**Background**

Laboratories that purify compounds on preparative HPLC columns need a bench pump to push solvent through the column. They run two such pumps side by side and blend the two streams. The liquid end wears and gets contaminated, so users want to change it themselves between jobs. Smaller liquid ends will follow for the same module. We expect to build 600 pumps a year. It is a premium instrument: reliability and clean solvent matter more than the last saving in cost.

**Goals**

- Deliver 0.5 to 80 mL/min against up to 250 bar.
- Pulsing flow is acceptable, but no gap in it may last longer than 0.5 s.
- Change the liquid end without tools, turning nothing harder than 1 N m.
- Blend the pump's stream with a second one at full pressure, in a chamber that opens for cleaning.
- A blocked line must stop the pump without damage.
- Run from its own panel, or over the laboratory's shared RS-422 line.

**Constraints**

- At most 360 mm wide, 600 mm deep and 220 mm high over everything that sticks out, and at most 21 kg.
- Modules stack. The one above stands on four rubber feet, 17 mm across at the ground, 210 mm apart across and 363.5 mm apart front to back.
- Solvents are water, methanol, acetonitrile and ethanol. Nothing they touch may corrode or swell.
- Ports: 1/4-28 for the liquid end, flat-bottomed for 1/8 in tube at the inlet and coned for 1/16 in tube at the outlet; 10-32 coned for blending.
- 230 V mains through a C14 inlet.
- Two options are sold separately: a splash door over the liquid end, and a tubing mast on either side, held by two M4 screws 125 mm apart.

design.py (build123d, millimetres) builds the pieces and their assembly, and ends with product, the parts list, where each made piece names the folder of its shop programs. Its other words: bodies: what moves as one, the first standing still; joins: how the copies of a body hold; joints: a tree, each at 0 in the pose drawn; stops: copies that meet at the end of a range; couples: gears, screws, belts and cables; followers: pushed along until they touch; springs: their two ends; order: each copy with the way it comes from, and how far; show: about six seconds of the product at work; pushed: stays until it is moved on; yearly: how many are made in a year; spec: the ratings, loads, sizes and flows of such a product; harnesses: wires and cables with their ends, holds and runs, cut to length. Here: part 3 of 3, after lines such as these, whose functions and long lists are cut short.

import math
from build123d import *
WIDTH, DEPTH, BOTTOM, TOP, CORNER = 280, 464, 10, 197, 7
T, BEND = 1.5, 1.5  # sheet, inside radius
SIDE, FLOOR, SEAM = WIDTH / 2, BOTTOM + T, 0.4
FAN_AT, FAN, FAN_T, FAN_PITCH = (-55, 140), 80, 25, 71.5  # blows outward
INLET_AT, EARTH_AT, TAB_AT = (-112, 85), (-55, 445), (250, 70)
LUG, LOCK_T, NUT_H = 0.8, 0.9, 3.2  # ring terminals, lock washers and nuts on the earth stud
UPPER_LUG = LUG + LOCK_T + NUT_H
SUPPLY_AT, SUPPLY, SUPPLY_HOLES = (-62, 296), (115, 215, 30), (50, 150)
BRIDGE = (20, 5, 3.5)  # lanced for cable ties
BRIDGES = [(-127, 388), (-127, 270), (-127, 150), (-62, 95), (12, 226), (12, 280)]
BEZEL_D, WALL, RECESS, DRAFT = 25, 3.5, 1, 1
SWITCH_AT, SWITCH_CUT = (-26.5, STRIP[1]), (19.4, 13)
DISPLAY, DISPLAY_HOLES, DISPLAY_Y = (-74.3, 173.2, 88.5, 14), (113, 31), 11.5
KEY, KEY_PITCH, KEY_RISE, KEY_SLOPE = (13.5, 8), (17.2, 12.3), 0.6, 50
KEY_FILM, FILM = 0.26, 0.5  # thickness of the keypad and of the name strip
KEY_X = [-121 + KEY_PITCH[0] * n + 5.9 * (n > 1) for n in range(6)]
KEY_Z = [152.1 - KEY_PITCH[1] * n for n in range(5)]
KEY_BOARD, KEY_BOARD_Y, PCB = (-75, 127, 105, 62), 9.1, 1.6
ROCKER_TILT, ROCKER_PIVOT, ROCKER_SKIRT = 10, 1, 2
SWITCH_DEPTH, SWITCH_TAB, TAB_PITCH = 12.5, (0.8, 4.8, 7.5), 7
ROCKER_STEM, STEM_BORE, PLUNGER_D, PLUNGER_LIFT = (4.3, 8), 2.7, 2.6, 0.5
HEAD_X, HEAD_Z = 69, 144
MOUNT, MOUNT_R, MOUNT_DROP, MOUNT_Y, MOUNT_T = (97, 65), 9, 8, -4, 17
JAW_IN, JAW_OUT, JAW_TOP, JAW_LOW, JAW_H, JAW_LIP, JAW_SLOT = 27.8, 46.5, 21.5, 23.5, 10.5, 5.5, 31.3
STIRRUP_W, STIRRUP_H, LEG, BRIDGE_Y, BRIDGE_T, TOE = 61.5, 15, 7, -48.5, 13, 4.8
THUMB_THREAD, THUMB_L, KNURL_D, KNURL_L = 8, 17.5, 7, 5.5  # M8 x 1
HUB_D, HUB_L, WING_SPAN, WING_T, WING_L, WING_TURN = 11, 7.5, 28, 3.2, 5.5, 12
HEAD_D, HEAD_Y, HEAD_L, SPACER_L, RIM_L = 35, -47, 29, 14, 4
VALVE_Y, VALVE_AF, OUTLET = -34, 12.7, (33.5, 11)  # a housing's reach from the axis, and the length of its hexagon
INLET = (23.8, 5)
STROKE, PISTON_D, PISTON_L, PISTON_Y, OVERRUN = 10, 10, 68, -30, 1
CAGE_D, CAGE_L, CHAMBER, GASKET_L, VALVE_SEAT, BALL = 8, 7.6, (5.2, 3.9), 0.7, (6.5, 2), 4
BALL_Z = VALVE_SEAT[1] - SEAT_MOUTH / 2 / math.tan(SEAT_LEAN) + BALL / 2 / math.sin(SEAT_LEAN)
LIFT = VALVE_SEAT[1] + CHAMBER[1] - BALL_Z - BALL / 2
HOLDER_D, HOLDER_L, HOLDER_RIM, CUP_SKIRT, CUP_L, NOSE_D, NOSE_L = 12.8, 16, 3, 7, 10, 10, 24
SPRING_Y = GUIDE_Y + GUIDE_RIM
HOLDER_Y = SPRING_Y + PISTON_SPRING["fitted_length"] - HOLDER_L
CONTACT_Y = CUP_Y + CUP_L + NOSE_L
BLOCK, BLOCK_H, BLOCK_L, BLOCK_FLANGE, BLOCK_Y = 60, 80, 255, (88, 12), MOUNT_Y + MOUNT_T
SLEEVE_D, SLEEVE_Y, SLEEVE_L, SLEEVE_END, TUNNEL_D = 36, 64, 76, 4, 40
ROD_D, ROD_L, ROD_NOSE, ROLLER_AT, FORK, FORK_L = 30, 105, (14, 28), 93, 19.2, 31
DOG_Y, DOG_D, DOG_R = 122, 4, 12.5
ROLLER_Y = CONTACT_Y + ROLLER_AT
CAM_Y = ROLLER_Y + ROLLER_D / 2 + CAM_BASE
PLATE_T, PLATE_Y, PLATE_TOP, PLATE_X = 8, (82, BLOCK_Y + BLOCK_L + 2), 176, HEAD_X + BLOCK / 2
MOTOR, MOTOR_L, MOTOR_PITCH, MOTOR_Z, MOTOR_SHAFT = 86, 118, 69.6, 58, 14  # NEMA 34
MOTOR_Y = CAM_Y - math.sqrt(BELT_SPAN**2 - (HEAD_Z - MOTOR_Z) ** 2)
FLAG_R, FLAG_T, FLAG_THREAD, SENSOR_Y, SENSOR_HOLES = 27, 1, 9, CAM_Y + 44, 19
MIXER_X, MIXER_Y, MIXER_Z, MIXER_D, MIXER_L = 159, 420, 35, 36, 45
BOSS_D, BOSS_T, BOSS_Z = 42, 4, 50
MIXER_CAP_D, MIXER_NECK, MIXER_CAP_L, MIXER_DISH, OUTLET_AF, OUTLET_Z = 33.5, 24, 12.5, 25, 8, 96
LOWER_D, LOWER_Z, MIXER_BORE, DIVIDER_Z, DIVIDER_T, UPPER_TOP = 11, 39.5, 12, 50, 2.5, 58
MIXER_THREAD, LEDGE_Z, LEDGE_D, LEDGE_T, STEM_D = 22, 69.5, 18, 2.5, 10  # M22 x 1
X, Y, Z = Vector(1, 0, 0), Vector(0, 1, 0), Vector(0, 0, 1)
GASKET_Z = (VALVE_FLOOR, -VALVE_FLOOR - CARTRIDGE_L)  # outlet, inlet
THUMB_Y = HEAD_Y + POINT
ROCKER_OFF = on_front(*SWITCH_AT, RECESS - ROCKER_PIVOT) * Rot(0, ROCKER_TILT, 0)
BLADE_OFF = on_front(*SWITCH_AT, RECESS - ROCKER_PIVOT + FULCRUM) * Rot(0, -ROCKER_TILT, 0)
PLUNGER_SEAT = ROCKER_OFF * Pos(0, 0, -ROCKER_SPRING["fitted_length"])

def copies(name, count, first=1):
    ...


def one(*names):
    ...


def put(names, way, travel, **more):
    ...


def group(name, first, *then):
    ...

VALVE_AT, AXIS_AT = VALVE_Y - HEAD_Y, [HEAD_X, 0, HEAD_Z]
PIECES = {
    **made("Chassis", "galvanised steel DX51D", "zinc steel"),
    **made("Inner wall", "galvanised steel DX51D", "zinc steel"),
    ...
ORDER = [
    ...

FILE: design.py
    group("head", "Liquid head",
          group("seal", "Piston seal", put("Piston seal spring", -Y, 5)), put(["@seal"], Y, 10),
          put("Backup ring", Y, 6), put("Spacer", Y, 6), put("Bearing housing", Y, 6), put(copies("Head screw", 2), -Y, 55),
          put("Piston guide", Y, 65), put("Piston spring", Y, 50),
          group("piston", "Piston holder", put("Piston", -Y, 15)), put(["@piston"], Y, 90), put("Piston cup", Y, 22), put("Head cap", Y, 25),
          *[step for n, way, housing in ((1, Z, "Outlet housing"), (2, -Z, "Inlet housing")) for step in (
              group(f"valve {n}", [f"Valve cage-{n}"], put([f"Valve ball-{n}"], -Z, 10), put([f"Valve seat-{n}"], -Z, 5),
                    put([f"Valve gasket-{n}"], -Z, 5), put([f"Valve gasket-{n + 2}"], Z, 5)),
              put([f"@valve {n}"], way, 15), put(housing, way, 15))]),
    put(["@head"], -Y, 90),
    put("Stirrup", Z, 45),
    group("thumbscrew", "Thumbscrew", put("Wing", -Y, 8)), put(["@thumbscrew"], -Y, 20),
]


def joint(name, kind, on, at, axis, **more):
    return {"name": name, "type": kind, "on": on, "moves": name, "at": list(at), "axis": list(axis), **more}


def end(copy, by, at, out, **more):
    return {"on": f"{copy}-1", "by": by, "at": list(at), "out": list(out), **more}


def socket(ref, board="Main board"):
    return {"board": f"{board}-1", "ref": ref}


def terminal(*numbers):
    """Of the power supply: 0 live, 1 neutral, 2 earth, 5 minus, 6 plus."""
    pins = {str(pin): [SUPPLY_AT[0] - 48 + 9.5 * n, SUPPLY_AT[1] + SUPPLY[1] / 2 - 7, FLOOR + 17] for pin, n in enumerate(numbers, 1)}
    return end("Power supply", "fork M3.5", [sum(values) / len(pins) for values in zip(*pins.values())], Y, row=[0, 0, 1], pins=pins)


def tab(x, z):
    """Of the C14 inlet, to IEC 60320: seen from inside with earth up, live lies on the right."""
    return end("Mains inlet", "spade 6.3", (INLET_AT[0] + x, DEPTH - 24, INLET_AT[1] + z), -Y)


def lug(height, out):
    return end("Earth stud", "ring M4", (*EARTH_AT, FLOOR + height), out, row=[0, 0, 1])


def ties(*numbers):
    return {f"t{n}": {"tie": "Chassis-1", "at": [*BRIDGES[n], FLOOR + BRIDGE[2] + 2.7], "along": [0, 1, 0]} for n in numbers}


def loom(name, after, a, b, via, *wires, holds=None, **cover):
    """Wires from pin to like pin, each as net, size and amps."""
    return {"name": name, "after": after, "ends": {"a": a, "b": b}, "holds": holds or {}, "runs": [{"via": ["a", *via, "b"], **cover}],
            "wires": [[net, f"a.{pin}", f"b.{pin}", size, amps] for pin, (net, size, amps) in enumerate(wires, 1)]}


LIVE, EARTH = "0.75 mm2 brown", ("PE", "0.75 mm2 green-yellow", 0)
BUS = [("GND", "AWG26 black", 0.1), ("+5V", "AWG26 red", 0.1), ("SDA", "AWG26 white", 0), ("SCL", "AWG26 yellow", 0)]
FITTED = "Wall screw-4"
HARNESSES = [
    {"name": "Live", "after": "Bezel screw-5", "holds": ties(0, 1, 2, 3),
     "ends": {"inlet": tab(7, 3), "supply": terminal(0),
              "switch": end("Switch", "spade 4.8", (SWITCH_AT[0] + TAB_PITCH / 2, RECESS + SWITCH_DEPTH, SWITCH_AT[1]), Y, row=[1, 0, 0], pitch=TAB_PITCH)},
     "runs": [["inlet", 108, "t0"], ["supply", 55, "t0"], {"via": ["t0", 120, "t1", 122, "t2", 95, "t3", 120, "switch"], "cover": "sleeve"}],
     "wires": [["L", "inlet.1", "switch.1", LIVE, 1], ["L switched", "switch.2", "supply.1", LIVE, 1]]},
    loom("Neutral", "Supply screw-4", tab(-7, 3), terminal(1), [90], ("N", "0.75 mm2 blue", 1)),
    loom("Earth", "Mains inlet-1", tab(0, 7), lug(0, -X), [135], EARTH),  # under a nut of its own
    loom("Supply earth", "Supply screw-4", terminal(2), lug(UPPER_LUG, (-0.8, -0.6, 0)), [66], EARTH),
    loom("Cover earth", "Supply screw-4", lug(UPPER_LUG + LUG, -Y), end("Earth tab", "spade 6.3", (T + 5.5 - SIDE, *TAB_AT), X),
         [122, [-66, 416, 42], [-92, 402, 47], "h", 320, [-45, 290, 48], [-30, 215, 50], [-70, 195, 58]], EARTH,  # a loop on the supply lets the cover lift clear and lie beside the pump
         holds={"h": {"by": "tape", "on": "Power supply-1", "at": [SUPPLY_AT[0] - 52, SUPPLY_AT[1] + 75, FLOOR + SUPPLY[2] + 1.9], "along": [0, 1, 0]}}),
    loom("DC", FITTED, socket("J1"), terminal(6, 5), [95], ("+45V", "AWG18 red", 4), ("GND", "AWG18 black", 4), cover="twisted"),
    loom("Motor", FITTED, socket("J2"), end("Motor", "lead", (BRIDGES[4][0], MOTOR_Y + MOTOR / 2, MOTOR_Z), Y), [110, "t5", 56, "t4", 68],
         *[(net, f"AWG18 {colour}", 4) for net, colour in (("B2", "blue"), ("B1", "red"), ("A2", "green"), ("A1", "black"))], holds=ties(4, 5), cover="sleeve"),
    loom("Home sensor", FITTED, socket("J3"), end("Home sensor", "lead", (HEAD_X - BLOCK / 2 - 6, SENSOR_Y + 4, HEAD_Z), Y), [120],
         ("+5V", "AWG26 brown", 0.02), ("HOME", "AWG26 black", 0), ("GND", "AWG26 blue", 0.02), cover="twisted"),
    loom("Fan", FITTED, socket("J5"), end("Fan", "lead", (FAN_AT[0] + FAN / 2, DEPTH - 12, FAN_AT[1] + 20), X), [65],
         ("+12V", "AWG26 red", 0.2), ("GND", "AWG26 black", 0.2), cover="twisted"),
    loom("Display", "Display screw-4", socket("J2", "Key board"),
         end("Display", "JST PH 4", (DISPLAY[0] - 26, DISPLAY_Y + PCB + 5, DISPLAY[1] - 2), Y, row=[1, 0, 0]), [65], *BUS),
    loom("Panel", "Bezel screw-5", socket("J4"), socket("J1", "Key board"),
         [96, "h2", 130, [12, CAM_Y, HEAD_Z - 24], "h1", 52, "h0", 138], *BUS, cover="sleeve",
         holds={f"h{n}": {"by": "tape", "on": "Drive housing-1", "at": [HEAD_X - BLOCK / 2 - 2.2, y, HEAD_Z - 24], "along": [0, 1, 0]} for n, y in enumerate((90, 141, 257))}),
    loom("Mixer motor", FITTED, socket("J6"), end("Mixer motor", "solder", (SIDE - T - 50, MIXER_Y, BOSS_Z), -X, row=[0, 1, 0], pitch=16), [200],
         ("+12V", "AWG24 red", 0.13), ("MIXER", "AWG24 black", 0.13), cover="twisted"),  # a free loop, plugged as the panel goes on
]

LOOSEN, UNSCREW, CAP_OFF = 4 * 360, 7 * 360, 26 * 360  # past UNSCREW the cap is off its thread and is only lifted
THROW = 2 * ROCKER_TILT
BAR = 275
THRUST = round(BAR / 10 * math.pi * PISTON_D**2 / 4)
CYLINDER_AT = [HEAD_X, VALVE_Y, HEAD_Z]
WING_AT = [HEAD_X + WING_SPAN / 2 - 3, THUMB_Y - THUMB_L - WING_L / 2, HEAD_Z - 2.3]


def act(name, joint, start, end, grip, at, by, curve, hold="Cover"):
    return {"act": name, "joint": joint, "from": start, "to": end, "grip": f"{grip}-1", "at": at, "hold": f"{hold}-1", "by": by, "curve": curve, "source": "worked"}


def fitting(name, mate, copy, at, peak):
    return {"act": name, "mate": mate, "hold": f"{copy}-1", "at": at, "by": ["the ferrule's seal"], "curve": [[0, 5], [1350, 10], [1440, peak]], "source": "worked"}


SPEC = {
    "size": [321, 538, TOP], "grams": 18600, "volts": 230, "watts": 200, "bar": BAR, "range_c": [3, 40],
    "mates": [["Inlet housing-1", "1/4-28 port"], ["Outlet housing-1", "1/4-28 port"], ["Mixer body-1", "10-32 port"], ["Closing piston-1", "10-32 port"]],
    "wetted": one("Liquid head", "Inlet housing", "Outlet housing", "Valve cage", "Valve gasket", "Valve seat", "Valve ball", "Piston", "Piston seal",
                  "Piston seal spring", "Mixer body", "Closing piston", "Mixer seal", "Retainer", "Divider", "Frit", "Stirrer"),
    "meets": ["water", "methanol", "acetonitrile", "ethanol"],
    # A stroke takes 1.5 turns of the motor. Chopped at 4.3 A peak it gives 4.3 N m from rest to the 255 rpm of full flow, where 2.8 are needed.
    # A blocked line stalls it near 450 bar, and the board stops; every pump still needs a pressure module for a lower trip, and a relief valve.
    # Stop parks the cam at its flag, with the pushrod drawn back, for a change of head.
    "work": [{"drive": "motor", "by": "motor", "out": "piston", "travel": STROKE, "newtons": THRUST, "rated": 4300}],
    "loads": [{"in": "Liquid head-1", "bar": BAR}, {"in": "Mixer body-1", "bar": BAR},
              {"on": "Liquid head-1", "newtons": THRUST, "way": [0, -1, 0], "at": [HEAD_X, PISTON_Y - STROKE - OVERRUN, HEAD_Z]}],
    "flows": [
        {"of": "solvent", "in": [HEAD_X, VALVE_Y, HEAD_Z - INLET[0] + 1], "out": CYLINDER_AT, "open": {"inlet ball": LIFT}, "shut": {"inlet ball": 0}, "bore": 1},
        {"of": "solvent", "bar": BAR, "in": CYLINDER_AT, "out": [HEAD_X, VALVE_Y, HEAD_Z + OUTLET[0] - 1], "open": {"outlet ball": LIFT}, "shut": {"outlet ball": 0}, "bore": 1},
    ],
    "acts": [
        act("slide the head in", "head", 90, 0, "Liquid head", [HEAD_X, HEAD_Y + 6, HEAD_Z], one("Piston spring"), [[90, 1], [1, 1], [0, 54]]),
        act("drop the stirrup into its jaws", "stirrup", 45, 0, "Stirrup", [HEAD_X - 15, BRIDGE_Y - BRIDGE_T / 2, HEAD_Z], [], [[45, -1], [0, -1]]),
        act("tighten the thumbscrew", "thumbscrew", LOOSEN, 0, "Wing", WING_AT, [one("Thumbscrew", "Liquid head")], [[LOOSEN, 10], [30, 15], [0, 600]]),
        fitting("fitting nut on the inlet", "1/4-28 fitting", "Inlet housing", [HEAD_X, VALVE_Y, HEAD_Z - INLET[0]], 250),
        fitting("fitting nut on the outlet", "1/4-28 fitting", "Outlet housing", [HEAD_X, VALVE_Y, HEAD_Z + OUTLET[0]], 550),
        fitting("fitting nut on the mixer", "10-32 fitting", "Closing piston", [MIXER_X, MIXER_Y, OUTLET_Z], 500),
        act("switch on", "rocker", 0, THROW, "Rocker", [SWITCH_AT[0] - 6, RECESS - 4.8, SWITCH_AT[1]],
            ["Rocker spring-1", one("Rocker plunger", "Contact blade")], [[0, 2.9], [8, 2.3], [10, 1], [12, -0.1], [THROW - 0.5, -0.8], [THROW, 2]]),
        {"act": "key press", "grip": "Keypad film-1", "hold": "Cover-1", "at": [KEY_X[3], RECESS - KEY_FILM - KEY_RISE, KEY_Z[0]],
         "by": ["the embossed key", "the switch's snap dome"], "curve": [[0, 0], [0.2, 1.1], [0.38, 3.7], [0.45, 3.2]], "source": "worked"},
        act("unscrew the mixer's cap", "mixer cap", 0, UNSCREW, "Mixer cap",
            [MIXER_X, MIXER_Y - MIXER_CAP_D / 2, MIXER_Z + MIXER_L + MIXER_CAP_L - 1.5], [one("Mixer cap", "Closing piston")], [[0, 700], [20, 30], [UNSCREW, 15]]),
        act("pull the mixer's closing piston", "closing piston", 0, 25, "Closing piston", [MIXER_X, MIXER_Y - OUTLET_AF / 2, OUTLET_Z - 4],
            [one("Mixer seal", "Mixer body")], [[0, 15], [1, 10], [6, 10], [7, 0.2], [25, 0.2]]),
    ],
}

product = {
    "name": "Preparative HPLC solvent delivery pump",
    "yearly": 600,
    "pieces": PIECES,
    "bodies": {
        "frame": one("Chassis"),
        "motor": one("Motor shaft", "Motor pulley", "Pulley key", "Pulley screw"),
        "cam": [*one("Camshaft", "Cam", "Cam key", "Cam spacer", "Cam pulley", "Home flag", "Flag screw"), "Pulley key-2", "Pulley screw-2",
                *one("Bearing inner", "Tail bearing inner", "Circlip", "Tail circlip", "Locating pin")],
        "pushrod": one("Pushrod", "Roller pin", "Roller core"),
        "roller": one("Roller"),
        "head": [*one("Liquid head", "Piston seal", "Piston seal spring", "Backup ring", "Spacer", "Bearing housing", "Piston guide", "Piston spring", "Head cap"),
                 *one("Outlet housing", "Inlet housing"), *copies("Valve gasket", 4), *[copy for name in ("Head screw", "Valve cage", "Valve seat") for copy in copies(name, 2)]],
        "piston": one("Piston", "Piston holder", "Piston cup"),
        "outlet ball": ["Valve ball-1"],
        "inlet ball": ["Valve ball-2"],
        "stirrup": one("Stirrup"),
        "thumbscrew": one("Thumbscrew", "Wing"),
        "rocker": one("Rocker", "Rocker spring"),
        "rocker plunger": one("Rocker plunger"),
        "contact blade": one("Contact blade"),
        "fan": one("Fan rotor"),
        "mixer drive": [*one("Mixer shaft", "Magnet rotor", "Rotor screw"), *copies("Magnet", 2)],
        "lower stirrer": ["Stirrer-1"],
        "upper stirrer": ["Stirrer-2"],
        "mixer cap": one("Mixer cap"),
        "closing piston": one("Closing piston", "Mixer seal", "Mixer seal spring", "Frit", "Retainer"),
    },
    "joins": [
        *[[copy, "Bezel-1", "glue"] for copy in one("Pane", "Keypad film", "Name strip", "Serial label", "Door catch")],
        ["Pane-1", "Keypad film-1", "glue"], ["Switch-1", "Bezel-1", "snap"], ["Mains inlet-1", "Chassis-1", "snap"],
        *[[copy, "Bezel-1", "press"] for copy in copies("Insert", 4)],  # knurled, and melted in
        *[[copy, "Inner wall-1", "press"] for copy in copies("Standoff", 4)],
        ["Earth stud-1", "Chassis-1", "press"], ["Earth tab-1", "Cover-1", "weld"],
        ["Roller pin-1", "Pushrod-1", "press"], ["Guide sleeve-1", "Drive housing-1", "press"], ["Locating pin-2", "Mount-1", "press"],
        ["Cam-1", "Camshaft-1", "glue"],  # it slides onto its key with retaining compound
        *[[copy, "Camshaft-1", "press"] for copy in one("Bearing inner", "Tail bearing inner", "Locating pin")],
        ["Piston seal spring-1", "Piston seal-1", "press"], ["Mixer seal spring-1", "Mixer seal-1", "press"],  # sprung between the lips
        ["Wing-1", "Thumbscrew-1", "press"], ["Piston-1", "Piston holder-1", "glue"], ["Piston seal-1", "Liquid head-1", "press"],
        *[[f"Valve seat-{n}", f"Valve cage-{n}", "press"] for n in (1, 2)],
        *[[copy, "Magnet rotor-1", "glue"] for copy in copies("Magnet", 2)],
        ["Divider-1", "Mixer body-1", "press"], ["Retainer-1", "Closing piston-1", "press"],
    ],
    "joints": [
        joint("motor", "hinge", "frame", (PLATE_X, MOTOR_Y, MOTOR_Z), -X),
        joint("cam", "hinge", "frame", (HEAD_X, CAM_Y, HEAD_Z), -X),
        joint("pushrod", "slide", "frame", (HEAD_X, DOG_Y, HEAD_Z), -Y, range=[0, STROKE + OVERRUN]),
        joint("roller", "hinge", "pushrod", (HEAD_X, ROLLER_Y, HEAD_Z), X),  # the cam rolls it round
        # The hand holds the stirrup and the closing piston only on their way out; in place, thumbscrew and cap clamp them
        joint("stirrup", "slide", "frame", (HEAD_X, MOUNT_Y - JAW_H, HEAD_Z), Z, range=[0, 45], comes_out=True, after={"thumbscrew": LOOSEN}, holds_by="hand"),
        joint("thumbscrew", "screw", "stirrup", (HEAD_X, BRIDGE_Y, HEAD_Z), -Y, pitch=1, range=[0, THUMB_L * 360], comes_out=True),
        # The head, until it is clamped, and the piston can also turn about their axis
        joint("head", "slide", "frame", AXIS_AT, -Y, range=[0, 90], comes_out=True, after={"thumbscrew": LOOSEN, "stirrup": 45}),
        joint("piston", "slide", "head", AXIS_AT, -Y, range=[-OVERRUN, STROKE + OVERRUN]),
        *[joint(name, "slide", "head", (HEAD_X, VALVE_Y, HEAD_Z + z + GASKET_L + BALL_Z), Z, range=[0, LIFT], holds_by="load")
          for name, z in zip(("outlet ball", "inlet ball"), GASKET_Z)],
        joint("rocker", "hinge", "frame", ROCKER_OFF.position, -Z, range=[0, THROW], holds_by=one("Rocker plunger", "Contact blade")),
        joint("rocker plunger", "slide", "rocker", PLUNGER_SEAT.position, Plane(ROCKER_OFF).z_dir, range=[0, PLUNGER_LIFT]),
        joint("contact blade", "hinge", "frame", BLADE_OFF.position, Z, range=[0, THROW]),
        joint("fan", "hinge", "frame", (FAN_AT[0], DEPTH - T, FAN_AT[1]), Y),
        joint("mixer drive", "hinge", "frame", (SIDE, MIXER_Y, BOSS_Z), X),
        # The stirrers lie free in their chambers, and the magnets drag them round without end
        joint("lower stirrer", "hinge", "frame", (MIXER_X, MIXER_Y, LOWER_Z + 1.5), Z, slack=True, range=[0, 1440]),
        joint("upper stirrer", "hinge", "frame", (MIXER_X, MIXER_Y, DIVIDER_Z + DIVIDER_T + 1.5), -Z, slack=True, range=[0, 1440]),
        joint("mixer cap", "screw", "frame", (MIXER_X, MIXER_Y, MIXER_Z + MIXER_L), Z, pitch=1, range=[0, CAP_OFF], comes_out=True),
        joint("closing piston", "slide", "frame", (MIXER_X, MIXER_Y, LEDGE_Z), Z, range=[0, 25], comes_out=True, after={"mixer cap": CAP_OFF}, holds_by="hand"),
    ],
    "stops": [
        {"joint": "stirrup", "at": 0, "between": one("Stirrup", "Mount")},
        {"joint": "thumbscrew", "at": 0, "between": one("Thumbscrew", "Liquid head")},
        {"joint": "mixer cap", "at": 0, "between": one("Mixer cap", "Closing piston")},
        *[{"joint": name.lower(), "at": at, "between": one(name, "Switch")} for name in ("Rocker", "Contact blade") for at in (0, THROW)],
    ],
    "couples": [{"follows": "cam", "drive": "motor", "between": one("Cam pulley", "Motor pulley"), "belt": "Belt-1"}],
    "followers": [
        {"joint": "pushrod", "between": one("Roller", "Cam"), "toward": -1},
        {"joint": "piston", "between": one("Piston cup", "Pushrod"), "toward": -1},
        {"joint": "contact blade", "between": one("Contact blade", "Rocker"), "pushed": True},
        {"joint": "rocker plunger", "between": one("Rocker plunger", "Contact blade"), "toward": -1},
    ],
    "springs": [
        {"copy": "Pushrod spring-1", "from": ["frame", [HEAD_X, SLEEVE_Y + SLEEVE_END, HEAD_Z]], "to": ["pushrod", [HEAD_X, CONTACT_Y + ROD_NOSE[1], HEAD_Z]]},
        {"copy": "Piston spring-1", "from": ["head", [HEAD_X, SPRING_Y, HEAD_Z]], "to": ["piston", [HEAD_X, HOLDER_Y + HOLDER_L, HEAD_Z]]},
        {"copy": "Rocker spring-1", "from": ["rocker", list(ROCKER_OFF.position)], "to": ["rocker plunger", list(PLUNGER_SEAT.position)]},
    ],
    "order": ORDER,
    "harnesses": HARNESSES,
    "show": [
        {"move": {"rocker": THROW}, "seconds": 0.5},
        {"light": True, "seconds": 0.5},
        {"move": {"motor": 1440, "roller": 1230, "fan": 3600, "mixer drive": 1440, "lower stirrer": 1440, "upper stirrer": 1440}, "seconds": 3, "steady": True},
        {"move": {"thumbscrew": LOOSEN}, "seconds": 0.8},
        {"move": {"stirrup": 45}, "seconds": 0.6},
        {"move": {"head": 90}, "seconds": 0.8},
    ],
    "spec": SPEC,
}
